**Kick-off: wheeled security patrol robot**

Our guarding business looks after industrial estates, parks and warehouses. Night rounds are hard to staff, so we want a robot that follows stored routes, records picture and sound, speaks to people and raises the alarm. Our own workshop will build 50 a year, and our service teams will look after them on site. This is a premium product: uptime and quick repair come before price.

**Sites**
- Doorways are 2.1 m high and 1.2 m wide. The robot must turn round in a 1.8 m aisle.
- Ramps reach 10 degrees. Paving has lumps of 20 mm. Loading bays have open edges that it must not drive over.
- It works in rain and dust, from -10 to 40 °C, among people who don't expect it.

**Driving**
- It patrols at 1.2 m/s or more, for 4 hours on a charge. Plan on an average draw of 400 W.
- Our chargers are for 48 V batteries and give 20 A. It must charge itself at a dock, or by hand from a plug.
- If power fails at full speed on level ground, it stops within 0.7 m. It stays put on a ramp without power.
- It weighs at most 200 kg, ready to patrol.

**Seeing and carrying**
- Day and thermal cameras must look over parked vans 2.1 m high. They must also move 250 mm forward without the robot driving, to look past a corner or into a cab.
- It needs an all-round view for finding its way, and a screen for visitors.
- It carries three of our network's panel antennas (202 x 312 x 80 mm, 1.2 kg each), two facing ahead and one back.
- Customers may add 15 kg of equipment on top, and 1 kg beside the cameras.

**Service**
- One person changes the battery on site with hand tools.

**Design reasoning**

**Ramps, lumps and a 1.8 m aisle**

I size the chassis for 216 kg: the 200 kg limit plus 16 kg of added equipment. On a 10 degree ramp the weight pulls back with 216 x 9.81 x sin 10° = 368 N, and rolling adds about 42 N. A 200 mm wheel with a direct-drive hub motor of 7 N m pushes 70 N. Six give 420 N, which just covers the 410 N. Four would each need 10.3 N m, so I take six wheels, 410 mm apart along the robot on a track of 680 mm.

Skid steering would be the cheap way to turn. On dry concrete each tyre resists sliding with about 0.8 x 353 = 283 N. The four corner wheels, 0.41 m from the middle, then hold back 463 N m, while the drives can offer 420 x 0.34 = 143 N m. The robot would stall, so all six wheels steer. With the corner wheels at 50 degrees it turns on the spot, and its bumper corners sweep a circle of about 1.52 m.

Each kingpin stands over its tyre's contact patch, so steering only twists the rubber, which takes 283 x 0.02 = 6 N m at most. A 10 N m gear motor through a 20:40 gear pair gives about 19 N m at 90 degrees a second. The kingpin is C45, 25 mm thick, in two tapered roller bearings. Its 13 mm bore takes the wheel's 7 mm lead straight up through the steering axis, where steering only twists it.

For springing I weigh a swinging arm against a sliding carrier. An arm needs length along the robot, where the wheels turn. The carrier slides on two 16 mm rods, with 30 mm of travel up and 15 mm down. The price is the wheel's 126 mm offset from the rods. A knock of 1 kN from below loads each bush with 1000 x 126 / 78 / 2 = 808 N, or 3.4 MPa, and one from the side about twice that, which is easy. But at a friction of 0.1 the bushes hold back about a third of the wheel's load, so small lumps will be felt.

The wheel hangs on one arm of 7.94 mm steel plate. The same 1 kN at a lever of 49 mm gives about 90 MPa just above the axle nut. Sideways the arm is weaker. A tyre that slides under its share of the weight gives (283 x 200 + 353 x 49) / 567 = 130 MPa at the bend, and a kerb struck sideways with 1 kN would bend it for good, so its bend needs ribs or thicker plate before release. All six legs are alike; those on the right are turned round. A bracket on four M8 screws and two dowels carries each one. With side panel and drive off, the rods draw out upward, and a service team can exchange the leg.

**Over a van, under a door**

The cameras must stand above 2.1 m, yet the robot must pass a 2.1 m doorway. No fixed mast does both. A mast that folds at its foot would leave the cameras useless on the move. I choose a lift: a rectangular aluminium tube, 101.6 x 88.9 mm, that rises 300 mm in a column. A 20 x 4 trapezoidal screw drives it. The motor's 2.5 N m at 30 % efficiency gives about 1,180 N, against roughly 125 N of mast, neck and head. That is generous, but the screw holds the load by itself and needs no brake.

Reaching forward takes a neck. It has links of 186, 96 and 96 mm, four tilting joints and a panning head. With the long link at 45 degrees and the short ones near 62, the head comes about 0.3 m ahead of its parked place. For the base joint I take the neck lying flat, which is worse than it can reach. The head with its extra 1 kg gives 3.8 x 9.81 x 0.62 = 23 N m and the links about 11, so 34 N m against 40 rated. The next joint sees about 20 N m against 24. All four have brakes.

The lidar can't ride on the head, because its view would tilt with every nod. It stands on a welded aluminium arch behind the column, with its base at 1.38 m. The neck then hides about 16 degrees straight ahead. A depth camera in the nose and two radars at the front corners cover that sector near the robot. The arch also holds the rear antenna, and two folded arms hold the front pair.

**Fifty a year**

The frame is 25.4 mm square steel tube with channels as leg posts, welded and powder-coated. Brackets, links, tray and column are laser-cut and folded, which needs no tools of their own. Carriers are milled from block, because bearings, gears and guide bushes must line up in one piece. Side skins, nose and deck are vacuum-formed ASA. Injection moulds for them would never pay at 50 sets, while a forming plug can; one plug makes all six pods over the legs. ASA grows more than steel, so each side is clamped at its front screw and slides at the other six. The head's housing is printed.

**Battery, leads and weather**

A 48 V, 40 Ah lithium iron phosphate pack holds 1,920 Wh. It lies low in a drawer behind a rear hatch that carries no wires, and it plugs itself in. Blade fuses stand behind the same hatch. The electronics lie on a tray above the battery, between two splash walls with fans. Legs get their supply through trunks, the mast through an energy chain, and the head through a slip ring. A gutter under the bonnet's seam drains outside the splash walls.

**Stopping**

Spring-applied brakes of 8 N m sit in all six wheels. Holding 216 kg on the ramp asks 6.1 N m of each. Ten drop sensors watch the ground. The front pair looks 710 mm ahead of the front axle. Above 0.2 m/s the robot may only go straight ahead with both radar fields clear. At 0.2 m/s and 216 kg, 4.3 J against 480 N is 9 mm of braking, and the bumper's edge is 20 mm deep. Not all of that yields, so the controls have well under 55 ms to react, which is to be tested.

**Order of building**

Frame first, then the legs with their drives, splash walls, tray and lift. Deck, skins, nose and door follow, then battery and bumpers, and last the tower, neck and head. The wired tray stays in for good. Its front end, with the main fuse, is reached under the nose, its blade fuses from the rear hatch.

**Check against the brief**

- Doorway: met, 2.03 m high with the mast down and the neck parked, and 0.93 m wide.
- Aisle: to be tested. The 1.52 m circle fits, but while the wheels are turned, sonars on the legs' covers stop the robot within 300 mm of anything. In the middle of a 1.8 m aisle they come to 315 mm. That leaves 15 mm to wander, so a smaller field for turning on the spot has to be worked out.
- Speed: met on straights and wide bends except down ramps, 1.5 m/s from 860 degrees a second. Full speed allows only 5 degrees of steering, so in bends tighter than about 5 m the robot creeps at 0.2 m/s. Down ramps its brakes allow only 0.5 m/s. Whether the routes can bear that pace in corners and on ramps is a question for the buyer.
- Ramp: met for short climbs, where the motors can give their peak of 20 N m. At the mass limit 420 N rated against 410 N leaves under 0.2 N m a wheel for the drag of seals and bearings, so a long climb is to be tested.
- Holding without power: met, 8 N m against 6.1. A factor of 1.3 is thin for worn linings, so before each patrol the computer has all six motors push together against the closed brakes with 7 N m each. If the robot moves, it stays in.
- Stop without power: to be tested. 216 kg at 1.5 m/s is 243 J, so 0.51 m against 480 N, plus the way covered while the brakes close. Down a 10 degree ramp only 480 - 368 = 112 N is left and it becomes about 2.2 m, a weak spot I can't accept among people. Stronger brakes don't fit, as the present 82 mm ones fill the stators' 84 mm bore, so the computer holds it to 0.5 m/s down ramps. It slows before each ramp that the stored route marks, and on any other slope once the inertial unit reads a fall of 2 degrees; up to there, 243 J against 480 - 74 = 406 N is 0.60 m, plus the way while the brakes close. On an unmarked ramp of 10 degrees that isn't enough. If the power fails at those 2 degrees, the axles still pass the crest one by one: 0.25 m against 357 N and 0.41 m against 235 N take 185 of the 243 J, and the other 58 J against 112 N need 0.52 m, about 1.2 m in all. So each new route is first driven at 0.5 m/s, while the computer marks its ramps. Only if this limit and the power fail together do the 2.2 m come back. Brakes that just pass their 7 N m test leave 420 - 368 = 52 N, and 27 J against that is 0.52 m, plus the way while they close. From 0.2 m/s it is still about 39 mm with 8 N m, more than the bumper's edge has, but only if power fails at the touch. Otherwise the motors' peak of 20 N m gives 1,200 - 368 = 832 N and 5 mm. Both coincidences stay open: a slope switch on the safety relay and a deeper edge are still to be designed.
- Lumps of 20 mm: the travel is met, with about 23 of the 30 mm left when the springs carry the mass limit; grip and ride with the bushes' friction are to be tested.
- Open edges: to be tested.
- Mass: my budget was 150 kg, and adding up the pieces gives about 170. Met on paper, to be weighed.
- Cameras: met, about 2.27 m raised against 2.1, and 0.3 m forward against 0.25. At full reach they are still about 2.13 m up.
- All-round view: missed by the lidar alone, for the 16 degrees ahead; radars and depth camera fill that gap only near the robot. A second lidar on the nose must close it; its place and router port are to be worked out.
- Screen, sound and alarm: met, with a 14 inch touch screen, microphones, loudspeaker and warning lamps. The screen's middle is only 0.85 m up, which is low for someone standing, so I must ask the buyer whether it has to go higher.
- Run time: met with a new pack in mild weather, 1,920 / 400 = 4.8 hours at the planned draw. A pack aged to 80 % would give only 3.8 hours, so the computer counts the charge that the pack still holds and calls for its exchange at 1,600 / 1,920 = 83 %. The draw itself and the pack's loss in frost are to be tested.
- Charging: met on the robot's side, with dock contacts for 25 A and a socket for 30 A against the chargers' 20 A, in frost after a wait. The dock, whose sprung tongue is to meet the contacts under the chin from below, is still to be designed. A frozen pack may not be charged, so a 200 W heater inside it, which takes about 4 of the charger's 20 A, warms it first. From -10 to 5 °C its 20 kg need about 20 x 1 kJ x 15 = 300 kJ. The case, 0.47 m², loses up to 70 W meanwhile, which makes it about half an hour. The pack's management feeds the heater and holds the charge back; the charge relay stays shut in the cold, as it would cut off both. The wait in wind is to be tested.
- Added equipment: the neck is met. The deck is 3 mm ASA, so 15 kg must be spread, and this is to be tested. Fixing points for it must still be added.
- Antennas: met, two ahead and one back. 1.2 kg at 167 mm from the hood puts only about 5 MPa on a 6.35 mm arm, even across its plate.
- Rain and dust: to be tested.
- Heat: missed by the skins. In full sun dark ones can reach 70 °C, 50 K above the workshop, and grow 1,044 x 50 x 0.00008 = 4.2 mm more than the frame. That is past their 3.5 mm of slide, so the slots must get longer and the collars' flanges wider.
- Battery change: one person can free the 20 kg pack with hand tools, after eight hatch screws, two locking screws and the pack's own four. Its handles are only 0.44 m up, where lifting guides allow about 20 kg for men and 13 for women, and it must be lifted over the drawer's 30 mm sides, so it needs a trolley with a small hoist or a pack in two parts. The time is to be tested.
- Cost: not costed.

**Before release**

The second lidar isn't yet in the model that follows, and it holds up the release. So do the stronger wheel arms, the skins' longer slots, the slope switch, the deeper edge and the deck's fixing points.

design.py (build123d, millimetres) builds the pieces and their assembly, and ends with product, the parts list, where each made piece names the folder of its shop programs. Its other words: bodies: what moves as one, the first standing still; joins: how the copies of a body hold; joints: a tree, each at 0 in the pose drawn; stops: copies that meet at the end of a range; couples: gears, screws, belts and cables; rolls: how it runs on the floor; springs: their two ends; cables: drawn only; order: each copy with the way it comes from, and how far; show: about six seconds of the product at work; along: threaded on before the wire is fixed; carries: the load of its use; yearly: how many are made in a year; spec: the ratings, loads, sizes and flows of such a product; drives: what moves each axis; tools: tool points with their payload. Part 1 of 6:

FILE: design.py
"""Six-wheeled security patrol robot: six sprung and steered hub-motor legs, a lifting mast, a four-joint neck and a panning head.

The robot drives toward -y; +x is its left side; the middle axle is y = 0.
"""

import functools
import math

from build123d import *


# ---------------------------------------------------------------- stock
GA18, GA16, GA14, GA13, GA11, GA10 = 1.21, 1.52, 1.9, 2.28, 3.04, 3.42  # sheet gauges
PLATE_5, PLATE_6, PLATE_8 = 4.76, 6.35, 7.94
TUBE, TUBE_WALL, TUBE_R = 25.4, 1.5, 3
BAR = 19.05
CLEAR = {3: 3.4, 4: 4.5, 5: 5.5, 6: 6.6, 8: 9}
PILOT = {2.9: 2.3, 4.2: 3.3}  # for tapping screws
PITCH = {3: 0.5, 4: 0.7, 5: 0.8, 6: 1, 8: 1.25}
PRESS, DOWEL_FIT, SEAT_FIT = 0.05, 0.03, 0.015  # interference: parts that carry torque, dowels and pins, bearings' outer rings (N7)
HUB_FIT = 0.025  # outer rings of kingpin and wheel bearings (these with C3 play): a warm aluminium hub still grips them at 69 C
FOAM, FOAM_SET = 2, 1.4  # closed-cell gaskets, as cut and as squeezed
BUSH_HOLE, CLINCH_HOLE = {6: 10, 8: 12}, {4: 5.4, 5: 6.4, 6: 8.7}  # for weld-in threaded bushes, and clinch nuts

# ---------------------------------------------------------------- legs (origin on the floor under the wheel, +x outward)
TRACK, AXLE_PITCH = 680, 410
WHEEL_R, TYRE_W, TYRE_SHOULDER = 100, 54, 22
HUB_D, HUB_BORE, HUB_LIP_D, HUB_FACE, HUB_FLOOR = 152, 134, 156, 38, 20
DISH_D, DISH_FLOOR, BOSS_D, BOSS_FACE = 120, 24, 46, 35
BOSS_HOLE_PCD = 28
HUB_SCREW_PCD, HUB_SCREWS = 143, 4
COVER_BACK, COVER_FACE, COVER_BOSS, COVER_RECESS = -31, -24, -43, 126
MAGNET_BORE, STACK, STATOR_SEAT = 122, 26, 22
BRAKE_D, BRAKE_LONG, BRAKE_SEAT, BRAKE_GAP = 82, 19, 23, 0.15  # the gap is each lining's, released
BRAKE_DISC, BRAKE_HUB, BRAKE_PLATE, BRAKE_SLEEVE = 72, 48, (54, 2.3), 4.4  # the hub across flats; the counter-plate's bore and thickness
AXLE_END, AXLE_THREAD, AXLE_FLATS, AXLE_BORE = -75, 16, 13, 8
AXLE_COLLAR, HUB_SEAL = 28, 38  # the seal's land and its seat
PORT_BORE, PORT_AT, PORT_SLANT, PORT_SPOT = 8.5, 4, 40, (10, 6.5)  # the lead's way into the axle, and the spot face on which its drill starts
WHEEL_LEAD, AXLE_BUSH = 7, (10, 6)  # the motor's own lead of twelve cores, and the seat of the bush that seals it in the axle's end
ARM_X, ARM_Z, ARM_W, ARM_TIP, ARM_BEND = -45, 210, 64, 36, 10
ARM_SLOT, ARM_SLOT_Z, CLIP_AT = 10, 188, (13, 176)  # for the wheel's lead
KING_FOOT = ARM_Z + PLATE_8
KING_FLANGE_D, KING_FLANGE_TOP, KING_PCD, KING_PILOT, KING_LAND_D = 58, 230, 44, 28, 30
KING_D, KING_BORE, KING_END_D, KING_THREAD_TOP, KING_TOP = 25, 13, 20, 302.5, 324
KING_MOUTH, KING_MOUTH_Z, KING_SLOT_TOP = 22, (224.5, 233), 225.5  # the lead's way into the bore
KING_BEARINGS = (254, 258)  # backs of the cups of two 32005, back to back
GEAR_Z, GEAR_W, MODULE, GEAR_TEETH, PINION_TEETH, BACKLASH = 274, 12, 2, 40, 20, 0.15
GEAR_HUB, GEAR_TOP = 40, 294
KEY, KEY_HIGH, KEY_DEEP, KEY_LONG = 8, 7, 4, 20  # DIN 6885 for a shaft of 25: 42 MPa on the hub's flank at rated torque
STOP_R, STOP_ANGLE, STOP_GROOVE = 33, 95, 8  # hard stop of the steering
GEAR_HOLES = (13, 55, 10)  # lightening holes, their circle and its places; the stop pin takes the first
PINION_HUB, SET_SCREW_Z, SHAFT_KEY, SHAFT_KEY_TOP = 10, 269.5, 4, 7.5
MOTOR_X = -MODULE * (GEAR_TEETH + PINION_TEETH) / 2
MOTOR_D, MOTOR_LONG, MOTOR_SOCKET_Z, MOTOR_PILOT, MOTOR_PCD, SHAFT_D, SHAFT_FLAT, SHAFT_LONG = 56, 145, -132, 32, 44, 12, 5, 32
CARRIER_W, CARRIER_WAIST, CARRIER_NOSE, CARRIER_BACK, GUIDE_FRONT = 100, 66, 50, -141, -111
GUIDE_Z, CARRIER_Z, CARRIER_WEB_Z, CARRIER_NOSE_Z, CARRIER_TOP = 195, 232, 259, 264, 292
GEAR_ROOM_R, PINION_ROOM_R, PINION_ROOM_Z = 44.5, 28, 262
CARRIER_POCKET, CARRIER_POCKET_X, CARRIER_FLUTE = (20, 32), -101, (20, 6, 16)  # a flute's diameter, depth and place
LID_TOP = CARRIER_TOP + PLATE_6
LID_SCREWS = [(39, -40), (39, 40), (-96, -23), (-96, 23)]
ENCODER_D, ENCODER_HIGH, ENCODER_EARS, ENCODER_SET_Z = 56, 19, [(0, -34), (0, 34)], 320.5
ROD_X, ROD_Y, ROD_D, ROD_Z, ROD_TOP, ROD_LONG = -126, 31, 16, 138, 388, 270
RODS = [(ROD_X, -ROD_Y), (ROD_X, ROD_Y)]
BUSH_D, BUSH_LONG, ROD_WIPER = 18, 15, (22, 4)  # plain bushes 78 apart: 7 MPa at a knock of 1 kN on the wheel
LEG_ROD_D, BUSH_BORE = ROD_D - 0.025, ROD_D + 0.025  # ISO 3547, at mid tolerance: an f7 rod, and the bush as its H7 seat closes it; 0.006 to 0.092 of play
DAMPER_D, DAMPER_LONG, DAMPER_ROD = 20, 94, 8
REBOUND, BUMP = 15, 30
SPRING_D, SPRING_WIRE, SPRING_COILS, SPRING_FREE = 28, 3, 10.5, 108  # 5 N/mm each
SPRING_FITTED = ROD_TOP - LID_TOP
BRACKET_X, BRACKET_TIP, BRACKET_W, BRACKET_BEND = -152, -107, 92, 12
BRACKET_BACK, BRACKET_TOP = BRACKET_X - PLATE_8, ROD_TOP + PLATE_8
LEG_SCREWS = [(y, z) for y in (-18, 18) for z in (250, 358)]
LEG_DOWELS = [(0, 268), (0, 340)]
DRIVE_Z, DRIVE_SIZE = 505, (70, 100, 26)
DRIVE_SOCKETS, TRUNK_SOCKET, HYBRID_D = {"wheel": -21, "encoder": 11, "motor": 27}, 20, 23  # under it and on top; wheel and trunk have M23 hybrid sockets

# ---------------------------------------------------------------- frame
FRAME_X = TRACK / 2 + BRACKET_BACK  # outer face of sills, posts and rails
FRAME_FRONT, FRAME_REAR, RAIL_FRONT = -500, 584, -522
SILL_Z, RAIL_TOP = 206, 632
SILL_TOP, RAIL_Z, CROSS_TOP = SILL_Z + TUBE, RAIL_TOP - TUBE, RAIL_TOP + TUBE
FLOOR_Z = SILL_TOP + TUBE
FLOOR_TOP, FLOOR_X = FLOOR_Z + GA14, 154
PLATE_TOP, PLATE_X = CROSS_TOP + PLATE_6, 150
POST_W, POST_WALL, POST_HOLE, POST_HOLES = 63.5, 2.5, 25, (304, 412, 487, 523)
LOW_CROSS, HIGH_CROSS, CROSS_BOLT_X = (-474, -205, 205, 570), (-205, 205, 570), 100
TAB_REACH = 37
CAMERA_BAR_Y, CAMERA_BAR_X, BOX_SCREW_X = -512, 270, 259
BUMPER_BOLTS, BUMPER_SHIM = (20, 110), GA16  # from each end of the sills; the gap between arm and sill
TRAY_X, TRAY_Z, TRAY_FRONT, TRAY_REAR, TRAY_RIM, TRAY_SCREW_X, LUG_W = 148, 470, -440, 620, 16, 138, 24
WALL, WALL_TOP, WALL_SCREWS = 1.5, 630, (-470, -130, 135, 275, 540)  # the splash walls
WALL_X, WALL_CLAMP_Y = FRAME_X - TUBE, WALL_SCREWS[2]
WALL_SLIDE, WALL_FOOT = 3, FLOOR_TOP + 1.5  # a wall has room to grow, along the robot and toward the floor
WALL_COLLAR = (6, 14, WALL + 0.3)  # shank, flange and length
GROMMETS = {6: 4, 12: 8, 18: 14, 30: 24}  # hole: bore
FAN, FAN_PITCH, FAN_Y, FAN_Z = 120, 105, 205, 541
BATTERY, BATTERY_Y, BATTERY_FEET = (260, 430, 175), -35, (220, 300)
BATTERY_PLUG, BATTERY_SOCKET = (56, 24, 25), (76, 40, 60)  # wide, high, long; wide, long, high
BATTERY_GRIP, BATTERY_GRIP_Y = (120, 80, 32), 160  # the wells of its two handles
GUIDE_X, GUIDE_W, GUIDE_H, GUIDE_BED = 135.5, 17, 12, (11, 8)
GUIDE_Y, GUIDE_LONG, GUIDE_SCREWS = 180, 890, (-425, -140, 140, 425)
DRAWER_FRONT, DRAWER_REAR, DRAWER_HIGH, LOCK_HIGH = -256, 632, 70, 24
DRAWER_SIDE, DRAWER_PLAY, DRAWER_PULL, DRAWER_LUG = 30, 0.5, 930, (25, 14)
CATCH_Y, CATCH_LONG, CATCH_LIP, STUD_D, STUD_NECK, STUD_HEAD = 460, 40, 4.5, 34, 14, 4
DRAWER_Z, GUIDE_SCREW_X = FLOOR_TOP + GUIDE_BED[1], GUIDE_X + GUIDE_W / 2

# ---------------------------------------------------------------- body: side lines as (y, z, radius)
SKIN, SKIRT_Z, RIM_X, FLAT_X, SEAM, FORM_R = 3, 233, 228, 269, 0.5, 6
DECK_Z, DOOR_Y = 786, 650
RIM_LINE = [(-563, SKIRT_Z), (-568, 480, 1500), (-564, 690, 80), (-199, 763, 900), (60, 779, 3000), (280, DECK_Z, 1500),
            (648, DECK_Z, 24), (680, 650, 40), (DOOR_Y, 605, 40), (DOOR_Y, SKIRT_Z)]
FLAT_LINE = [(-517, SKIRT_Z), (-493, 480, 900), (-460, 620, 85), (-200, 672, 900), (60, 713, 2000), (339, 737, 3000),
             (612, 747, 20), (640, 647, 40), (610, 608, 40), (604, SKIRT_Z)]
BONNET_RISE, FACET_ANGLE = 0.2, 56
NOSE_END, DECK_END = -275, 610
NOSE_TOP = (NOSE_END, RIM_LINE[2][1] + BONNET_RISE * (NOSE_END - RIM_LINE[2][0]))
DISH_LINE, DISH_X, DISH_FLARE = [(-541, SKIRT_Z), (-560, 480, 1200), (-555, 680, 62), NOSE_TOP], 168, 3  # half its width at the skirt, and the lean of its creases
SLOT, SLOT_Z, SLOT_REVEAL, SLOT_BEVEL = (220, 50), 597, 8, 30  # the bevel in degrees
FITTING_D, FITTING_HOLE = 22, 22.5  # the standard 22 mm panel hole
SONAR_D, NOSE_SONARS = 30, (133, 490)
PRONG_X, PRONG_Z, PRONG_D, PRONG_TIP = 160, 322, 12.7, 5
PRONG_RUNS, PRONG_BENDS, PRONG_R, PRONG_SCREWS = (14, 58, 26), (8, -22), 30, (-20, 20)
FEELER_D, FEELER_DEEP, FEELER_BOOT, FEELER_PEG = 12, 34, 18, (6, 12)  # the switch under each prong
SKIRT_SCREWS, SKIRT_SCREW_Z = (-97, 0, 97), 246
LATCH_Y, BUTTON_Y, BUTTON_RING = -414, -333, (60, 1)
BONNET_ARM_W, BONNET_ARM_ENDS = 80, (-90, 20)  # along the bonnet from the knob
GUTTER_X, GUTTER_Z, GUTTER_Y, GUTTER_HIGH, DRIP_STRIP = 200, 721, (-310, -294, -287, -256), 21, (8, 6)  # its y: ledge, brink, floor, back
LAMP, LAMP_AT = (190, 36), (240, -332)
LOUVRE_W, LOUVRE_PITCH, LOUVRE_PROUD = 138, 49, 16
LOUVRE_GROUPS = [(-204, 574, 4), (204, 656, 5), (454, 678, 3)]  # y, top, count
LEG_NOTCH, LEG_NOTCH_TOP = 54, 484
PANEL_X = FLAT_X + SKIN
PANEL_SCREWS = [(y, SILL_TOP + TUBE / 2 + TAB_REACH) for y in LOW_CROSS] + [
    (y, RAIL_TOP + TUBE / 2 + math.copysign(TAB_REACH, y)) for y in HIGH_CROSS]
PANEL_COLLAR, PANEL_SLOT = (8, 22, 2 * SKIN + 0.2), (15, 12)  # the collar's shank, flange and length
POD_W, POD_H, POD_PROUD, POD_R, POD_WALL = 186, 265, 143, 14, 2.5
POD_LEAN, POD_DRAFT, POD_ROOF, POD_SONAR = 5.3, 4.4, 10, 206
FLUTE_D, FLUTE_LONG, FLUTE_Z = 16, 60, 85  # in the rear pods' walls
CLEAT, CLEAT_AT, CLEAT_SCREWS = (16, 14, 226), 122, (-100, 100)
HOOD_X, HOOD_DRAFT, HOOD_R, HOOD_LEAN, HOOD_ROOT = 204, 3, 14, 31, (-262, 745)
HOOD_TOP, HOOD_REAR = 962, [(192, 886), (222, 700)]
SCREEN, SCREEN_BODY, SCREEN_UP, BEZEL = (348, 214), (304, 176, 36), 120, 8
SCREEN_SCREWS = [(x, y) for x in (-163, 163) for y in (-80, 80)]
MIC_HOLES, MIC_UP = (-63, -21, 21, 63), 235
ANTENNA, ANTENNA_AT, REAR_ANTENNA_AT = (202, 312, 80), (365, -192, 938), (0, 605, 1006)
ANTENNA_BLOCK, ANTENNA_SCREWS, ANTENNA_ARM_Z, ANTENNA_ARM_H = 38, 25, 853, 54
ANTENNA_LUG, ANTENNA_LUG_Z, ARM_RIB, ARM_RIB_X = (130, 20, 6), 134, (96, 14), 272
ARM_FOOT_SCREWS, HOOD_BRACKET_Y, ARM_CABLE_Y = (-118, -78), (-132, -64), -48
ANTENNA_LEAD = 4  # its grommet grips it, and keeps rain out of the hood
BOX, BOX_WALL, BOX_ROOT = (100, 70, 93), 3, 8
RADAR, RADAR_UP = (64, 58, 18), 12
DROP_D, DROP_DEEP, DROP_DIP, SILL_DROP_DIP = 18, 20, 45, 30  # the drop sensors' barrel, and how far they look down from boxes and sills
FRONT_DROP, FRONT_DROP_IN = (TRACK / 2 - CAMERA_BAR_X - 1, -10), 21  # over the wheel's track
SILL_DROP_X, SIDE_DROP_TURN, REAR_DROP_Y = 174, 40, 497
BUMPER_TUBE, BUMPER_Y, BUMPER_STRAIGHT, BUMPER_R, BUMPER_ANGLE, BUMPER_TIP = 31.75, -578, 170, 300, 22, 100
BUMPER_ARM_LONG, EDGE_DEEP, APRON = 206, 20, (33, 6)
CHIN_X, CHIN_Y, CHIN_Z = 125, -545, 162
CHIN_SOLE, DOCK_CONTACTS = 42, [(-60, -520), (60, -520)]
STOP_BUTTONS, STOP_BUTTON_Z, DOOR_SCREWS, DOOR_SCREW_Z = (-185, 185), 728, (-40, 40), 705
ISOLATOR_X, SOCKET_X, FITTING_Z, RELEASE_KEY_Z, SPEAKER_AT, SPEAKER_D = -120, 120, 560, 505, (-108, 716), 100
HATCH, HATCH_Z, HATCH_SCREW_X, HATCH_OPENING = (354, 218), 362, 165, (152, 258, 454)  # opening: half width, sill, head
FUSE_OPENING, FUSE_LAP, HATCH_CLEAT, HATCH_CLEAT_Z, HATCH_CLEAT_SCREWS = (70, 578), (19, 13), 130, 524, (-52, 52)  # half width and head
BEARER_X, BEARER_Y, DECK_SCREWS = 220, (558, 586, 622), [(-190, 600), (190, 600)]
LIP, LIP_PRESS = 2, 0.3  # rubber lips against rain

# ---------------------------------------------------------------- lidar tower: (at the deck, at the top)
TOWER_TOP, TOWER_FOOT = 1373, DECK_Z + FOAM_SET + PLATE_5
TOWER_WEB_X, TOWER_FLANGE, TOWER_FRONT, TOWER_REAR = (128, 76), (42, 32), (316, 425), (420, 468)
BRACE_Y, BRACE_Z, GUSSET, GUSSET_Y = 400, 1100, (52, 58), (432, 458)
FOOT_GUSSET, FOOT_GUSSET_Y = (36, 46), (342, 394)
TOP_GUSSET, TOP_GUSSET_Y, TOWER_RIB, TOWER_RIB_Y = (26, 48), 450, (20, 30), 424
TOWER_HOLES, TOWER_HOLE_IN = {80: 10, 185: 5, 245: 5}, 18  # height on the web: diameter; and their distance from its rear edge
STAY_TUBE = (BAR, 2, 3)
PILLARS = [(x, y) for x in (-100, 100) for y in (330, 406)]
LIDAR_D, LIDAR_H, LIDAR_Y, LIDAR_PCD = 130, 134, 475, 80
LIDAR_LEAD, PILLAR_SPACER, TOWER_LEADS = (48, 446), 14, {5: (0, 3), 4: (0, -3.5)}

# ---------------------------------------------------------------- column and lift
COLUMN_W, COLUMN_FRONT, COLUMN_REAR, COLUMN_TOP, CAP_LAP = 138, -41, 179, 1303, 10
COLUMN_Y = (COLUMN_FRONT + COLUMN_REAR) / 2
COLUMN_SCREWS = [1280 - 110 * k for k in (0, 1, 2, 4, 5)]  # none just over the hood's roof, where no key turns
COLUMN_POSTS = [(0, COLUMN_FRONT + 2 * GA16 + BAR / 2), (0, COLUMN_REAR - 2 * GA16 - BAR / 2)]
COLUMN_LIP, COLUMN_TONGUE = 20, 36
MAST, MAST_WALL, MAST_R, MAST_Y, MAST_TOP, MAST_WINDOW, MAST_WINDOW_Z = (101.6, 88.9), 3.175, 3, 40, 1408, 54, 1349
STROKE, CARRIAGE_Z, CARRIAGE_T, SPIGOT_H = 300, 755, 25, 20
MAST_Z = CARRIAGE_Z + CARRIAGE_T
MAST_SCREWS = (-14, 14)
LIFT_RODS, SLEEVE_D, COLLAR = [(-36, 122), (36, 122)], 22, (34, 13)
LEAD_D, LEAD_PITCH, LEAD_TOP, NUT_D, NUT_PCD = 20, 4, 1120, 30, 42  # Tr20x4
THRUST_PCD, THRUST_BEARINGS, LIFT_SHAFT_LONG = 72, (714, 729), 25
COUPLING, COUPLING_HUB, SPIDER_BORE = (30, 35), 11, 10  # jaw coupling, size 14: each shaft ends flush with its hub, 13 from the other
COUPLING_Z = CROSS_TOP + LIFT_SHAFT_LONG - COUPLING_HUB
LEAD_FOOT = COUPLING_Z + COUPLING[1] - COUPLING_HUB
LEAD_SET_Z = (COUPLING_Z + COUPLING_HUB / 2, LEAD_FOOT + COUPLING_HUB / 2)
CHAIN_D, CHAIN_X, CHAIN_Y, CHAIN_Z, CHAIN_END = 15, 37, 71, 891, (23, 10)  # the energy chain: its moving end's y, its fixed end's z
MAST_LEADS, PLUG_T = {7: (-22, -9), 5: (-36, 14), 4: (-36, 21)}, 6  # leads: diameter, and place in the mast
WIPER_PLAY, WIPER_T, WIPER_SCREWS = 0.1, 8, [(-30, -51.5), (57, -51.5), (57, 28)]  # of one half, about the mast's axis
LIMIT_Z, LIMIT_SWITCH, LIMIT_SCREWS, LIMIT_REACH = (965, 965 + STROKE), (38, 21, 12), (-8, 8), 17  # the reach is from its screws to its face
SERVICE_Y, SERVICE_Z, SERVICE_LAP = (-22, 108), (962, 1288), (16, 13)  # the opening in the column's right side, and its cover's lap

# ---------------------------------------------------------------- neck: each link's origin is its lower pivot, +z along it
NECK_Z, NECK_LINKS, NECK_POSE = 1375, (186, 96, 96), (0, -28, 18, 4)  # pose: lean toward the front, from upright
NECK_RANGE = 45
CHEEK_GAP, SPACER, LINK_BEND = 2.2, 10, 4.5  # a fork may come out 1 narrow or wide: its idler pin floats
LOWER_X = MAST[0] / 2 - MAST_WALL + CHEEK_GAP + 2 * GA10  # outer faces of the links
KNEE_X = LOWER_X + CHEEK_GAP + GA10
UPPER_X = LOWER_X - SPACER
SERVO_D, SERVO_LONG, SERVO_PCD, HORN_D, HORN_PCD = 68, 64, 56, 40, 30
BASE_SERVO_D, BASE_SERVO_PCD = 80, 68
HORN_PILOT, HORN_DOWEL = (20, 4.5), 6
SERVO_SOCKETS, SERVO_SOCKET = [(-9, 18), (9, -18)], (14, 12)  # in and out; each looks toward the axis, where a lead needs least slack
IDLER_D, IDLER_SEAT, IDLER_WIDE, IDLER_FLANGE = 12, 21, 5, 1.1
PIN_FLANGE, PIN_PCD = (28, 3), 20
PIN_D = IDLER_D - 0.025  # 12 f7 at mid tolerance, a sliding fit in the bearing
NECK_SLOTS, NECK_SLOT_W, NECK_NOTCH, NECK_NOTCH_Z = (-25, 0, 25), 7, 8, 72

# ---------------------------------------------------------------- head: origin on the tilt axis
YOKE_TOP, PAN_Y = 64, -28
PAN_D, PAN_LONG, PAN_HORN_D, PAN_HORN_PCD, PAN_PCD, PAN_BORE = 60, 52, 34, 24, 48, 12.5
BASE_Z, BASE_TOP, HEAD_WALL = 66.5, 114, 3
HEAD_FRONT, HEAD_SHOULDER = -132, -88
HEAD_LOW, HEAD_HIGH = (70, 92, 46), (82, 102, 95)  # half width of the face, half width, rear: at the seam and at the brow
BROW_Z, ROOF_FALL, BACK_DEEP, BACK_TOP = 305, 10.5, 24, 286
EYE, EYE_X, EYE_Z = (62, 52), 38, 241
PORT_D, PORT_Z, SIDE_PORT_D, SIDE_PORT = 38, 167, 52, (8, 215)
REVEAL = 14
EAR, EAR_SLANT, EAR_Y, EAR_Z, EAR_LEAD = (98, 34, 20), 10, 24, 86, -20
HEAD_FLOOR, BASE_RIM = BASE_Z + 4, BASE_TOP - FOAM_SET
HEAD_PLATE_TOP = HEAD_FLOOR + GA10
HEAD_PLATE_SCREWS = [(way * x, y) for way in (-1, 1) for x, y in ((45, -114), (80, PAN_Y), (30, 54))]
VIDEO_SERVER, VIDEO_SERVER_Y = (36, 90, 50), 26
SERVER_LEADS = ("right lamp", "right camera", "ring", "thermal", "spot", "zoom", "left lamp", "left camera")
HEAD_SCREWS = [(x, y) for x in (-76, 76) for y in (-76, 26)]
BACK_SCREWS, BACK_TOP_SCREWS, HEAD_DRAINS = [(-60, 58), (60, 58)], [(-84, 130), (84, 130)], [(-20, -124), (20, -124)]
RACK_SCREWS = [(x, y) for x in (-50, 50) for y in (-92, -68)]
RACK_Y, RACK_SHELF, RACK_X = -100, 206, 62

# ---------------------------------------------------------------- electronics tray: x, y, width, length, height, sockets
# The tray slides in from the rear before it is wired, so ahead of the lift's motor only low units stand in the middle lane. It then stays in:
# every blade fuse stands at its rear end, behind the battery hatch; control board, computer and main fuse at its front end, under the nose.
UNITS = {"Computer": (90, -295, 104, 200, 60, "router board microphones screen inertial battery camera amplifier supply"),
         "Radio router": (-91, -182, 104, 80, 30, "right lidar rear supply head left computer"),
         "Inertial unit": (0, -100, 40, 40, 20, "computer"), "Amplifier": (91, -60, 60, 60, 26, "computer speaker supply"),
         "Main fuse": (-85, -290, 64, 70, 34, "isolator battery charge"), "Charge relay": (75, -145, 48, 40, 36, "fuse coil diodes"),
         "Charge diodes": (95, 60, 60, 60, 26, "dock out socket"), "Release battery": (-91, -66, 70, 90, 40, "key charge"),
         "Sonar unit": (0, 170, 110, 50, 25, "pod4 pod5 pod6 relay pod3 pod2 pod1"),
         "Converter 24 V": (-50, 285, 170, 90, 45, "in out"), "Converter 12 V": (95, 275, 60, 70, 32, "in out return"),
         "Contactor": (-95, 400, 60, 55, 60, "in out auxiliary coil"),
         "Safety relay": (45, 400, 130, 70, 45, "contactor drop10 button2 bus ahead supply key pilot button1 drop8 drop9 drop7 board sonars edge2 drop3 drop5 drop4 "
                                                "feeler2 radar2 drop2 edge1 drop1 radar1 feeler1 drop6"),
         "Bus bar": (0, 492, 210, 44, 28, "leg6 contactor release pan stop ahead dock return socket leg3 leg4 leg5 in24 battery out24 board lift neck leg2 leg1"),
         "Auxiliary fuse": (-40, 580, 28, 50, 25, "in out"), "Branch fuses": (22, 575, 60, 60, 30, "release router in safety board screen computer amplifier")}
SOCKET_D, SOCKET_HIGH, SOCKET_PITCH, BATTERY_HOLE = 11, 8, (13, 24), (0, -285)
BOARD, BOARD_AT, BOARD_HOLES, STANDOFF = (140, 90, 1.6), (-55, -390), (130, 80), (4.2, 12)
BOARD_PLUGS = {name: (-49 + 14 * (k % 8), -37 if k < 8 else 37) for k, name in enumerate((
    "Right lamp", "Right sonar", "Charge relay", "Computer", "Power button", None, "Left sonar", "Left lamp",
    "Right fan", "Lower limit", "Upper limit", "Bus", "Relay", "Service", "Supply", "Left fan")) if name}


# ================================================================ sketches and features
def tan(degrees):
    return math.tan(math.radians(degrees))


def outline(corners):
    """A face in XY through corners (u, v), (u, v, radius) or (u, v, -chamfer)."""
    points, ends = [Vector(c[0], c[1]) for c in corners], []
    for k, (corner, p) in enumerate(zip(corners, points)):
        r = corner[2] if len(corner) > 2 else 0
        a, b = (points[k - 1] - p).normalized(), (points[(k + 1) % len(points)] - p).normalized()
        half = math.radians(a.get_angle(b)) / 2
        run = r / math.tan(half) if r > 0 else -r
        ends.append((p + a * run, p + (a + b).normalized() * (r / math.sin(half) - r) if r > 0 else None, p + b * run))
    edges = []
    for (start, middle, end), following in zip(ends, ends[1:] + ends[:1]):
        if (end - start).length > 1e-6:
            edges.append(Edge.make_line(start, end) if middle is None else Edge.make_three_point_arc(start, middle, end))
        if (following[0] - end).length > 1e-6:
            edges.append(Edge.make_line(end, following[0]))
    face = Face(Wire(edges))
    return face if face.normal_at().Z > 0 else -face


def rectangle(u0, u1, v0, v1, r=0):
    return outline([(u0, v0, r), (u1, v0, r), (u1, v1, r), (u0, v1, r)])


def centred(w, h, r=0, at=(0, 0)):
    return rectangle(at[0] - w / 2, at[0] + w / 2, at[1] - h / 2, at[1] + h / 2, r)


def disc(d, at=(0, 0)):
    return Face(Wire.make_circle(d / 2, Plane((*at, 0))))


def turns_right(a, b, c):
    return (b[0] - a[0]) * (c[1] - b[1]) < (b[1] - a[1]) * (c[0] - b[0])


def shifted(line, d):
    """An open line of corners, moved d to its right."""
    sides = [Vector(b[1] - a[1], a[0] - b[0]).normalized() for a, b in zip(line, line[1:])]
    moved = []
    for k, corner in enumerate(line):
        m, n = sides[max(k - 1, 0)], sides[min(k, len(sides) - 1)]
        p = Vector(*corner[:2]) + (m + n) * (d / (1 + m.dot(n)))
        moved.append((p.X, p.Y, corner[2] - d * (1 if turns_right(*line[k - 1:k + 2]) else -1)) if len(corner) > 2 and 0 < k < len(sides) else (p.X, p.Y))
    return moved


def strip(line, t):
    """The section of a wall of thickness t that lies to the right of the line."""
    return outline(line + shifted(line, t)[::-1])


def folded(line, t, r):
    """The section of sheet that lies to the right of the line, bent at inner radius r."""
    bends = [(*b, r + t * turns_right(a, b, c)) for a, b, c in zip(line, line[1:], line[2:])]
    return strip([line[0], *bends, line[-1]], t)


def carried_on(line, start, end=0):
    """The line with its ends run on straight."""
    def past(a, b, by):
        p = Vector(*a[:2]) + (Vector(*a[:2]) - Vector(*b[:2])).normalized() * by
        return (p.X, p.Y)
    return [past(line[0], line[1], start), *line[1:-1], past(line[-1], line[-2], end)]


def half_section(profile):
    """The half section (r, z) of a turned piece."""
    return Plane.XZ * outline(profile)


def level(z):
    return Plane.XY.offset(z)


def under(z):
    """A face that looks down; its u is x and its v is -y."""
    return Plane((0, 0, z), x_dir=(1, 0, 0), z_dir=(0, 0, -1))


def side(x):
    """A face that looks along +x; its u is y and its v is z."""
    return Plane.YZ.offset(x)


def other_side(x):
    """A face that looks along -x; its u is -y and its v is z."""
    return Plane((x, 0, 0), x_dir=(0, -1, 0), z_dir=(-1, 0, 0))


def front(y):
    """A face that looks along -y; its u is x and its v is z."""
    return Plane.XZ.offset(-y)


def flipped(spots):
    return [(u, -v) for u, v in spots]


def on_skin(a, b, y=None, z=None):
    """The outer face of the body between two corners of a side line, at that y or z; its u is x."""
    t = (y - a[0]) / (b[0] - a[0]) if z is None else (z - a[1]) / (b[1] - a[1])
    return Plane((0, a[0] + t * (b[0] - a[0]), a[1] + t * (b[1] - a[1])), x_dir=(1, 0, 0), z_dir=(0, a[1] - b[1], b[0] - a[0]))


def circle_of(pcd, count, start=45, at=(0, 0)):
    turns = [math.radians(start + 360 * k / count) for k in range(count)]
    return [(at[0] + pcd / 2 * math.cos(t), at[1] + pcd / 2 * math.sin(t)) for t in turns]


def corners_of(w, h, at=(0, 0)):
    return [(at[0] + u * w / 2, at[1] + v * h / 2) for u in (-1, 1) for v in (-1, 1)]


def row(us, v=0):
    return [(u, v) for u in us]


def seats(plane, spots=((0, 0),)):
    """Places on a face for screws and fittings."""
    return [plane.location * Pos(u, v) for u, v in spots]


def cut_round(plane, spots, profile):
    tool = Solid.revolve(half_section(profile), 360, Axis.Z)
    add([tool.moved(place) for place in seats(plane, spots)], mode=Mode.SUBTRACT)


def drill(plane, spots, d, depth, above=1):
    """Holes into a face."""
    cut_round(plane, spots, [(0, above), (d / 2, above), (d / 2, -depth), (0, -depth)])


def tap(plane, spots, m, depth):
    """Blind tapped holes; the core drill goes three pitches deeper."""
    core, deep = (m - PITCH[m]) / 2, depth + 3 * PITCH[m]
    cut_round(plane, spots, [(0, 1), (m / 2, 1), (m / 2, -depth), (core, -depth), (core, -deep), (0, -deep - 0.6 * core)])


def countersink(plane, spots, m, depth):
    """Through holes for ISO 10642 screws."""
    head, hole = 1.12 * m, CLEAR[m] / 2
    cut_round(plane, spots, [(0, 0), (head, 0), (hole, hole - head), (hole, -depth), (0, -depth)])


def cut_through(plane, sketch, depth):
    """A window, cut to this depth each side of the plane."""
    extrude(plane * sketch, amount=depth, both=True, mode=Mode.SUBTRACT)


def tube_section(size=TUBE, wall=TUBE_WALL, r=TUBE_R):
    return centred(size, size, r) - centred(size - 2 * wall, size - 2 * wall, r - wall)


def gear_outline(teeth):
    """Involute teeth of 20 degrees, one of them on +x."""
    pitch = MODULE * teeth / 2
    base, tip, root = pitch * math.cos(math.radians(20)), pitch + MODULE, pitch - 1.25 * MODULE
    involute = lambda r: math.sqrt(max(r * r / base / base - 1, 0)) - math.acos(min(base / r, 1))
    half = lambda r: (math.pi * MODULE / 2 - BACKLASH) / 2 / pitch + involute(pitch) - involute(r)
    low = root + 0.4 * MODULE
    flank = [(root, half(low) + 0.2 * MODULE / root), (low, half(low)), (pitch, half(pitch)), (tip, half(tip))]
    edges, step = [], 2 * math.pi / teeth
    for k in range(teeth):
        at = lambda r, a: Vector(r * math.cos(k * step + a), r * math.sin(k * step + a))
        up, down = [at(r, -a) for r, a in flank], [at(r, a) for r, a in flank[::-1]]
        edges += [Edge.make_line(*up[:2]), Edge.make_three_point_arc(*up[1:]), Edge.make_three_point_arc(up[3], at(tip, 0), down[0]),
                  Edge.make_three_point_arc(*down[:3]), Edge.make_line(*down[2:]), Edge.make_line(down[3], at(root, step - flank[0][1]))]
    return Face(Wire(edges))


# ================================================================ standard parts
BUTTON_HEADS = {3: (5.7, 1.65, 2), 4: (7.6, 2.2, 2.5), 5: (9.5, 2.75, 3), 6: (10.5, 3.3, 4), 8: (14, 4.4, 5)}  # across, high, key
CAP_HEADS = {3: (5.5, 3, 2.5), 4: (7, 4, 3), 5: (8.5, 5, 4), 6: (10, 6, 5), 8: (13, 8, 6)}


def hexagon(across_flats, r=0):
    return outline([(*corner, r) for corner in circle_of(across_flats / math.cos(math.pi / 6), 6, 0)])


def make_screw(m, long, head, key, top):
    with BuildPart() as screw:
        revolve(half_section([(0, -long), (m / 2, -long, -0.1 * m), *head, (0, top)]), Axis.Z)
        extrude(level(top) * hexagon(key), amount=-0.35 * m, mode=Mode.SUBTRACT)
    return screw.part


@functools.cache
def button_screw(m, long):
    d, h, key = BUTTON_HEADS[m]
    return make_screw(m, long, [(m / 2, 0), (d / 2, 0), (d / 2, 0.15 * h), (0.4 * d, 0.65 * h), (0.62 * key, h)], key, h)


@functools.cache
def cap_screw(m, long):
    d, h, key = CAP_HEADS[m]
    return make_screw(m, long, [(m / 2, 0), (d / 2, 0), (d / 2, h, -0.08 * m)], key, h)


@functools.cache
def flat_screw(m, long):
    return make_screw(m, long, [(m / 2, -0.62 * m), (1.12 * m, 0)], BUTTON_HEADS[m][2], 0)


@functools.cache
def tapping_screw(d, long):
    return make_screw(d, long, [(d / 2, 0), (0.96 * d, 0), (0.96 * d, 0.75 * d, 0.35 * d)], 0.55 * d, 0.75 * d)


@functools.cache
def set_screw(m, long):
    return make_screw(m, long, [(m / 2, 0)], m / 2, 0)


@functools.cache
def nut(m, across_flats, high):
    with BuildPart() as part:
        extrude(hexagon(across_flats) - disc(m), amount=high)
    return part.part


@functools.cache
def make_locking_nut():
    """M16 x 1.5 with a nylon insert."""
    with BuildPart() as part:
        extrude(hexagon(24) - disc(AXLE_THREAD), amount=14.8)
        revolve(half_section([(AXLE_THREAD / 2, 14.8), (11.3, 14.8), (11.3, 19.6, 1.7), (AXLE_THREAD / 2, 19.6)]), Axis.Z)
    return part.part


@functools.cache
def ring(bore, outside, long):
    """Bushes, seals, collars, sleeves and springs as they are fitted."""
    with BuildPart() as part:
        extrude(disc(outside) - disc(bore), amount=long)
    return part.part


@functools.cache
def pin(d, long):
    with BuildPart() as part:
        revolve(half_section([(0, 0), (d / 2, 0, -0.1 * d), (d / 2, long, -0.1 * d), (0, long)]), Axis.Z)
    return part.part


def inner_ring(bore, outside, wide):
    return ring(bore, bore + 0.32 * (outside - bore), wide)


def outer_ring(bore, outside, wide):
    return ring(bore + 0.32 * (outside - bore) + 0.5, outside, wide)


B6003, B6004, B7202, B32005 = (17, 35, 10), (20, 42, 12), (15, 35, 11), (25, 47, 15)


def seat(bearing, fit=SEAT_FIT):
    return bearing[1] - fit


CUP_WIDE, CUP_RACE = 11.5, (18.7, 22)  # of the 32005; a cup's back lies on z = 0


def make_bearing_cup():
    with BuildPart() as cup:
        revolve(half_section([(CUP_RACE[0], 0), (B32005[1] / 2, 0, -0.6), (B32005[1] / 2, CUP_WIDE), (CUP_RACE[1], CUP_WIDE)]), Axis.Z)
    return cup.part


def make_bearing_cone():
    """Ring, rollers and cage are drawn as one"""
    bore, wide = B32005[0] / 2, B32005[2]
    with BuildPart() as cone:
        revolve(half_section([(bore, 0), (15, 0), (15, 1.5), (CUP_RACE[0] + 0.3, 1.5), (CUP_RACE[1] - 0.15, CUP_WIDE), (CUP_RACE[1] - 0.15, wide - 2), (18, wide - 2),
                              (18, wide), (bore, wide, -0.6)]), Axis.Z)
    return cone.part


@functools.cache
def make_slotted_nut(m, outside, high):
    with BuildPart() as part:
        extrude(disc(outside) - disc(m), amount=high)
        with PolarLocations(outside / 2, 4):
            Box(4, 5, 3 * high, mode=Mode.SUBTRACT)
    return part.part


@functools.cache
def make_clinch_nut(m, outside, high=2):
    shank = CLINCH_HOLE[m] / 2
    with BuildPart() as part:
        revolve(half_section([(m / 2, -0.9), (shank, -0.9), (shank, 0), (outside / 2, 0), (outside / 2, high), (m / 2, high)]), Axis.Z)
    return part.part


@functools.cache
def make_grommet(hole, panel, bore=0):
    """Its flange lies on z = 0, and its tapered lip snaps through the panel."""
    bore, r = (bore or GROMMETS[hole]) / 2, hole / 2
    with BuildPart() as part:
        revolve(half_section([(bore, 2), (r + 2, 2, 1), (r + 2, 0), (r, 0), (r, -panel), (r + 0.7, -panel), (r - 0.5, -panel - 2.5), (bore, -panel - 2.5)]), Axis.Z)
    return part.part


def make_sealing_grommet():
    """It grips each of the tower's leads in a hole of its own."""
    with BuildPart() as part:
        add(make_grommet(18, PLATE_5))
        extrude(level(2) * disc(GROMMETS[18] + 1), amount=-PLATE_5 - 4.5)
        for d, at in TOWER_LEADS.items():
            drill(level(2), [at], d, 10)
    return part.part


COLLAR_FACE = front(4).reverse().shift_origin((12, 4, COLLAR[1] / 2))


def make_clamp_collar():
    """Its screw draws the slit shut."""
    with BuildPart() as collar:
        extrude(disc(COLLAR[0]) - disc(ROD_D) - rectangle(0, COLLAR[0], -0.75, 0.75), amount=COLLAR[1])
        drill(COLLAR_FACE, [(0, 0)], 9, 0, above=15)
        drill(COLLAR_FACE, [(0, 0)], CLEAR[5], 4)
        drill(COLLAR_FACE, [(0, 0)], 5, 20)
    return collar.part


@functools.cache
def make_guide_rod(d, long, both_ends=True):
    """Ground shaft, sold with its top or both ends tapped M8."""
    with BuildPart() as rod:
        revolve(half_section([(0, 0), (d / 2, 0, -1), (d / 2, long, -1), (0, long)]), Axis.Z)
        for end in (level(long), under(0))[:1 + both_ends]:
            drill(end, [(0, 0)], 8, 20)
    return rod.part


MOTOR_SOCKET = Plane(Rot(0, 0, -45) * Pos(0, 0, MOTOR_SOCKET_Z) * side(MOTOR_D / 2 + SOCKET_HIGH).location)


@functools.cache
def make_gear_motor():
    """Planetary servo gear motor: its face is z = 0, the shaft points to +z."""
    with BuildPart() as motor:
        r = MOTOR_D / 2
        revolve(half_section([(SHAFT_D / 2 + 0.1, 4), (MOTOR_PILOT / 2, 4, -0.5), (MOTOR_PILOT / 2, 0), (r, 0, -0.5), (r, -60), (r - 2, -60), (r - 2, -118),
                              (r, -118), (r, -MOTOR_LONG, 3), (0, -MOTOR_LONG), (0, -10.5), (SHAFT_D / 2 + 0.1, -10.5)]), Axis.Z)
        extrude(MOTOR_SOCKET * disc(SOCKET_D), amount=-SOCKET_HIGH - 2)
        drill(level(0), circle_of(MOTOR_PCD, 4), 5, 10, above=0)
    return motor.part


@functools.cache
def make_motor_shaft(long, keyed):
    """Sold with a fitted key, or with a flat."""
    with BuildPart() as shaft:
        revolve(half_section([(0, -10), (SHAFT_D / 2, -10), (SHAFT_D / 2, long, -0.4), (0, long)]), Axis.Z)
        if keyed:
            extrude(side(0) * centred(SHAFT_KEY, 22, SHAFT_KEY / 2, (0, long - 11.5)), amount=SHAFT_KEY_TOP)
        else:
            extrude(level(7) * rectangle(SHAFT_FLAT, SHAFT_D, -SHAFT_D, SHAFT_D), amount=long, mode=Mode.SUBTRACT)
    return shaft.part


def ears(long):
    """Where a boxed unit is screwed down."""
    return [(0, -long / 2 - 7), (0, long / 2 + 7)]


def socket_spots(wide, long, count):
    """In as few rows as will take them, from the rear edge forward."""
    across = math.ceil(count / math.ceil(count / (wide // SOCKET_PITCH[0]))) if count else 1
    return [((k % across + 0.5) * wide / across - wide / 2, long / 2 - 9 - k // across * SOCKET_PITCH[1]) for k in range(count)]


@functools.cache
def make_unit(wide, long, high, sockets=0, fins=0):
    """A boxed electrical unit with a mounting ear at each end, keyed sockets on top, and cooling fins if it has them."""
    with BuildPart() as unit:
        extrude(centred(wide, long, 3), amount=high)
        extrude(centred(min(wide, 30), long + 26, 3), amount=2)
        drill(level(2), ears(long), CLEAR[4], 2)
        for spot in socket_spots(wide, long, sockets):
            extrude(level(high) * disc(SOCKET_D, spot), amount=SOCKET_HIGH)
        for k in range(fins):
            extrude(level(high) * centred(wide / (2 * fins + 1), long - 36, at=((k + 0.5 - fins / 2) * wide / (fins + 1), 0)), amount=-5, mode=Mode.SUBTRACT)
    return unit.part


@functools.cache
def make_fitting(head, high, barrel, deep):
    """A round panel fitting: its head stands on z = 0 and its barrel goes through the panel."""
    with BuildPart() as fitting:
        revolve(half_section([(0, -deep), (barrel / 2, -deep, -1), (barrel / 2, 0), (head / 2, 0), (head / 2, high, min(high - 0.5, 3)), (0, high)]), Axis.Z)
    return fitting.part


# ================================================================ wheel: +z is outward, +x is down
AXLE_PLACE = Pos(0, 0, WHEEL_R) * Rot(0, 90, 0)
RIM_END, BRAKE_Z, JOURNAL_END = TYRE_W / 2, COVER_FACE + 3, ARM_X + 1
BRAKE_HUB_TOP = BRAKE_Z - 0.5
AXLE_PORT = Plane((-STATOR_SEAT / 2, 0, PORT_AT), x_dir=(0, 1, 0), z_dir=(-tan(PORT_SLANT), 0, 1))
PORT_LONG = STATOR_SEAT / 2 / math.sin(math.radians(PORT_SLANT))


def make_axle():
    """Its journals are ground; the seats of brake and stator are knurled. Its nut clamps arm, collar and the cover's bearing against its shoulder."""
    with BuildPart() as axle:
        revolve(half_section([(AXLE_BORE / 2, AXLE_END), (AXLE_THREAD / 2, AXLE_END, -1), (AXLE_THREAD / 2, JOURNAL_END), (B6004[0] / 2, JOURNAL_END, -0.5),
                              (B6004[0] / 2, COVER_FACE), (13, COVER_FACE), (13, BRAKE_Z), (BRAKE_SEAT / 2, BRAKE_Z),
                              (BRAKE_SEAT / 2, BRAKE_Z + BRAKE_LONG), (STATOR_SEAT / 2, BRAKE_Z + BRAKE_LONG), (STATOR_SEAT / 2, HUB_FLOOR, -0.5),
                              (B6003[0] / 2, HUB_FLOOR), (B6003[0] / 2, HUB_FLOOR + B6003[2], -0.5),
                              (0, HUB_FLOOR + B6003[2]), (0, 0.6 * AXLE_BORE / 2), (AXLE_BORE / 2, 0)]), Axis.Z)
        for way in (-1, 1):  # flats take the motor's torque into the arm
            extrude(level(AXLE_END) * centred(30, 10, at=(0, way * (AXLE_FLATS / 2 + 5))), amount=JOURNAL_END - AXLE_END, mode=Mode.SUBTRACT)
        drill(under(AXLE_END), [(0, 0)], *AXLE_BUSH)
        drill(AXLE_PORT, [(0, 0)], *PORT_SPOT, above=PORT_SPOT[1])
        drill(AXLE_PORT, [(0, 0)], PORT_BORE, PORT_LONG + 1)  # the lead comes out beside the stator
    return axle.part


def make_axle_collar():
    """Takes the nut's 25 kN into the arm at 85 MPa, and is the seal's land."""
    bore, end = B6004[0] / 2 + 0.02, COVER_FACE - B6004[2]
    with BuildPart() as collar:
        revolve(half_section([(bore, ARM_X), (AXLE_COLLAR / 2, ARM_X), (AXLE_COLLAR / 2, end, -0.8), (bore, end)]), Axis.Z)
    return collar.part


def make_hub():
    seat_end, bore = HUB_FLOOR + B6003[2], seat(B6003, HUB_FIT) / 2
    with BuildPart() as hub:
        revolve(half_section([(HUB_BORE / 2, -RIM_END, -0.5), (HUB_D / 2, -RIM_END, -0.5), (HUB_D / 2, RIM_END), (HUB_LIP_D / 2, RIM_END),
                              (HUB_LIP_D / 2, RIM_END + 3), (HUB_LIP_D / 2 - 8, HUB_FACE), (0, HUB_FACE), (0, seat_end + 1.5), (13, seat_end + 1.5),
                              (13, seat_end), (bore, seat_end), (bore, HUB_FLOOR, -0.5), (HUB_BORE / 2 - 3, HUB_FLOOR),
                              (HUB_BORE / 2 - 3, STACK / 2), (HUB_BORE / 2, STACK / 2)]), Axis.Z)
        extrude(level(BOSS_FACE) * disc(DISH_D), amount=HUB_FACE - BOSS_FACE, mode=Mode.SUBTRACT)
        extrude(level(DISH_FLOOR) * (disc(DISH_D) - disc(BOSS_D)), amount=HUB_FACE, mode=Mode.SUBTRACT)
        drill(level(BOSS_FACE), circle_of(BOSS_HOLE_PCD, 4), 7, 1.5)
        tap(under(-RIM_END), circle_of(HUB_SCREW_PCD, HUB_SCREWS), 4, 10)
    return hub.part


def brake_hub(play=0):
    return hexagon(BRAKE_HUB + 2 * play, 12 + play)


def turned_cover():
    seat_end, bore = COVER_FACE - B6004[2], seat(B6004, HUB_FIT) / 2
    with BuildPart() as cover:
        revolve(half_section([(HUB_SEAL / 2, COVER_BOSS, -0.5), (26, COVER_BOSS, -1), (26, COVER_BACK), (HUB_LIP_D / 2, COVER_BACK, -1), (HUB_LIP_D / 2, -RIM_END),
                              (HUB_BORE / 2 - 0.03, -RIM_END), (HUB_BORE / 2 - 0.03, COVER_FACE, -0.5), (27, COVER_FACE), (27, BRAKE_HUB_TOP), (bore, BRAKE_HUB_TOP, -0.5),
                              (bore, seat_end), (HUB_SEAL / 2, seat_end)]), Axis.Z)
    return cover.part


def make_hub_cover():
    """Its rim is laid on the hub with flange sealant; its six-sided boss reaches through the brake's counter-plate and drives the disc."""
    blank = turned_cover()
    with BuildPart() as cover:
        add(blank)
        extrude(level(-RIM_END) * (disc(COVER_RECESS) - brake_hub()), amount=BRAKE_HUB_TOP + RIM_END, mode=Mode.SUBTRACT)
        drill(level(COVER_FACE), circle_of(HUB_SCREW_PCD, HUB_SCREWS), CLEAR[4], 8)
    return cover.part


def make_tyre():
    with BuildPart() as tyre:
        revolve(half_section([(HUB_D / 2 + 0.05, -RIM_END), (WHEEL_R, -RIM_END, TYRE_SHOULDER), (WHEEL_R, RIM_END, TYRE_SHOULDER), (HUB_D / 2 + 0.05, RIM_END)]), Axis.Z)
    return tyre.part

def make_stator():
    """Laminations, windings and Hall board on a spider."""
    r, bore = MAGNET_BORE / 2 - 0.5, (STATOR_SEAT - PRESS) / 2
    with BuildPart() as stator:
        revolve(half_section([(bore, 9), (42, 9), (42, -18, 2), (56, -18, 2), (56, -STACK / 2), (r, -STACK / 2), (r, STACK / 2), (56, STACK / 2),
                              (56, 18, 2), (42, 18), (40, 14), (16, 14), (16, 19), (bore, 19)]), Axis.Z)
        with PolarLocations(r, 27):
            Box(6, 2.5, STACK, mode=Mode.SUBTRACT)  # slots
    return stator.part


def make_brake_body():
    """Its springs press the disc between the armature and a standing counter-plate on three sleeves. Magnet, armature and plate are drawn as one"""
    bore, thick = BRAKE_PLATE
    with BuildPart() as body:
        extrude(level(BRAKE_Z) * (disc(BRAKE_D) - disc(BRAKE_SEAT - PRESS)), amount=BRAKE_LONG)
        extrude([level(COVER_FACE) * disc(BRAKE_SLEEVE, at) for at in circle_of((BRAKE_D + BRAKE_DISC) / 2, 3, 0)], amount=BRAKE_Z - COVER_FACE)
        extrude(level(COVER_FACE) * (disc(BRAKE_D) - disc(bore)), amount=-thick)
    return body.part


def make_brake_disc():
    """Lined on both faces; it floats on the cover's boss, between armature and counter-plate."""
    with BuildPart() as part:
        extrude(level(COVER_FACE + BRAKE_GAP) * (disc(BRAKE_DISC) - brake_hub(0.04)), amount=BRAKE_Z - COVER_FACE - 2 * BRAKE_GAP)
        chamfer(part.faces().sort_by(Axis.Z)[0].inner_wires()[0].edges(), 0.4)
    return part.part


# ================================================================ steering and suspension
MOTOR_FACE = Plane((MOTOR_X, 0, LID_TOP), x_dir=(1, 0, 0), z_dir=(0, 0, -1))
PINION_PLACE = Pos(MOTOR_X, 0) * Rot(0, 0, 180 / PINION_TEETH)
KING_SCREWS = circle_of(KING_PCD, 4)
CARRIER_SIDE = [(CARRIER_NOSE, CARRIER_W / 2, 12), (-20, CARRIER_W / 2, 40), (-42, CARRIER_WAIST / 2, 20), (-96, CARRIER_WAIST / 2, 12), (-113, BRACKET_W / 2, 10),
                (CARRIER_BACK, BRACKET_W / 2, 10)]
CARRIER_OUTLINE = CARRIER_SIDE + [(x, -y, r) for x, y, r in CARRIER_SIDE[::-1]]
ARM_BACK, KING_SHOULDER = ARM_X - PLATE_8, KING_BEARINGS[0] - B32005[2]
LEAD_X = ARM_BACK - WHEEL_LEAD / 2 - 1  # the wheel's lead climbs the arm's back, away from the wheel
KING_CUPS = [under(KING_BEARINGS[0]).location, level(KING_BEARINGS[1]).location]


def make_wheel_arm():
    """The wheel's lead lies sunk in a slot through its bend, whose edges are rounded off by hand."""
    half, low = ARM_W / 2, WHEEL_R - 26
    with BuildPart() as arm:
        extrude(Plane.XZ * folded([(ARM_TIP, ARM_Z), (ARM_X, ARM_Z), (ARM_X, low)], PLATE_8, ARM_BEND), amount=half, both=True)
        extrude(side(-60) * outline([(-half, 230), (-half, 170), (-22, low, 20), (22, low, 20), (half, 170), (half, 230)]), amount=120, mode=Mode.INTERSECT)
        extrude(outline([(-60, -half), (10, -half), (ARM_TIP, -20, 14), (ARM_TIP, 20, 14), (10, half), (-60, half)]), amount=230, mode=Mode.INTERSECT)
        cut_through(side(ARM_X), disc(AXLE_THREAD + 0.2, (0, WHEEL_R)) & centred(AXLE_FLATS + 0.2, 30, at=(0, WHEEL_R)), 10)
        extrude(side(0) * rectangle(-ARM_SLOT / 2, ARM_SLOT / 2, ARM_SLOT_Z - ARM_SLOT / 2, KING_FOOT + ARM_SLOT, ARM_SLOT / 2), amount=ARM_BACK - 1, mode=Mode.SUBTRACT)
        drill(side(ARM_X), [CLIP_AT], 4, PLATE_8)
        drill(level(KING_FOOT), KING_SCREWS, CLEAR[6], PLATE_8)
        drill(level(KING_FOOT), [(0, 0)], KING_PILOT, PLATE_8)
    return arm.part


def make_lead_clip():
    """A cushioned P-clip."""
    y, z = CLIP_AT
    with BuildPart() as clip:
        extrude(level(z) * disc(WHEEL_LEAD + 2, (LEAD_X, 0)), amount=5, both=True)
        extrude(level(z) * rectangle(ARM_BACK - 1.5, ARM_BACK, 0, y + 5), amount=5, both=True)
        cut_through(level(z), disc(WHEEL_LEAD, (LEAD_X, 0)), 6)
        drill(side(ARM_BACK), [CLIP_AT], CLEAR[4], 2)
    return clip.part


def key_outline():
    return centred(KEY, KEY_LONG, KEY / 2, (0, GEAR_TOP - 0.5 - KEY_LONG / 2))


def lead_slot():
    return rectangle(-KING_FLANGE_D / 2 - ARM_SLOT, ARM_SLOT / 2, -ARM_SLOT / 2, ARM_SLOT / 2, ARM_SLOT / 2)


def make_kingpin():
    pilot, low = KING_PILOT / 2 - 0.1, KING_FOOT - 5
    with BuildPart() as king:
        revolve(half_section([(KING_MOUTH / 2, low), (pilot, low, -0.5), (pilot, KING_FOOT), (KING_FLANGE_D / 2, KING_FOOT, -0.5),
                              (KING_FLANGE_D / 2, KING_FLANGE_TOP, -0.5), (KING_LAND_D / 2, KING_FLANGE_TOP), (KING_LAND_D / 2, KING_SHOULDER, -0.5),
                              (KING_D / 2, KING_SHOULDER), (KING_D / 2, KING_THREAD_TOP, -1), (KING_END_D / 2, KING_THREAD_TOP), (KING_END_D / 2, KING_TOP, -0.5),
                              (KING_BORE / 2, KING_TOP), (KING_BORE / 2, KING_MOUTH_Z[1]), (KING_MOUTH / 2, KING_MOUTH_Z[0])]), Axis.Z)
        extrude(level(low) * lead_slot(), amount=KING_SLOT_TOP - low, mode=Mode.SUBTRACT)
        drill(level(KING_FLANGE_TOP), KING_SCREWS, 6, KING_FLANGE_TOP - KING_FOOT)
        extrude(side(KING_D / 2 - KEY_DEEP) * key_outline(), amount=KEY_HIGH, mode=Mode.SUBTRACT)
    return king.part


def make_key():
    with BuildPart() as key:
        extrude(side(KING_D / 2 - KEY_DEEP) * key_outline(), amount=KEY_HIGH)
    return key.part


KEYWAY_TO = KING_D / 2 + KEY_HIGH - KEY_DEEP + 0.3
PINION_KEYWAY, PINION_KEYWAY_TO = SHAFT_KEY + 0.05, SHAFT_KEY_TOP + 0.3  # DIN 6885, D10


def make_steering_gear():
    with BuildPart() as gear:
        extrude(level(GEAR_Z) * gear_outline(GEAR_TEETH), amount=GEAR_W)
        extrude(level(GEAR_Z) * disc(36), amount=-1)  # bears on the cone only
        extrude(level(GEAR_Z) * disc(GEAR_HUB), amount=GEAR_TOP - GEAR_Z)
        cut_round(level(0), [(0, 0)], [(0, GEAR_Z - 1), (KING_D / 2 + 0.5, GEAR_Z - 1), (KING_D / 2 + 0.02, GEAR_Z - 0.5), (KING_D / 2 + 0.02, GEAR_TOP), (0, GEAR_TOP)])
        cut_through(level(GEAR_Z), rectangle(0, KEYWAY_TO, -KEY / 2, KEY / 2), 25)
        drill(level(GEAR_Z + GEAR_W), [(STOP_R, 0)], 6 - DOWEL_FIT, GEAR_W)
        drill(level(GEAR_Z + GEAR_W), circle_of(*GEAR_HOLES[1:], 0)[1:], GEAR_HOLES[0], GEAR_W)
    return gear.part


def make_steering_pinion():
    with BuildPart() as pinion:
        extrude(level(GEAR_Z) * gear_outline(PINION_TEETH), amount=GEAR_W)
        extrude(level(GEAR_Z) * disc(26), amount=-PINION_HUB)
        drill(level(GEAR_Z + GEAR_W), [(0, 0)], SHAFT_D + 0.02, GEAR_W + PINION_HUB)
        cut_through(level(GEAR_Z), rectangle(0, PINION_KEYWAY_TO, -PINION_KEYWAY / 2, PINION_KEYWAY / 2), 20)
        drill(side(13), [(0, SET_SCREW_Z)], 5, 13)
    return pinion.part
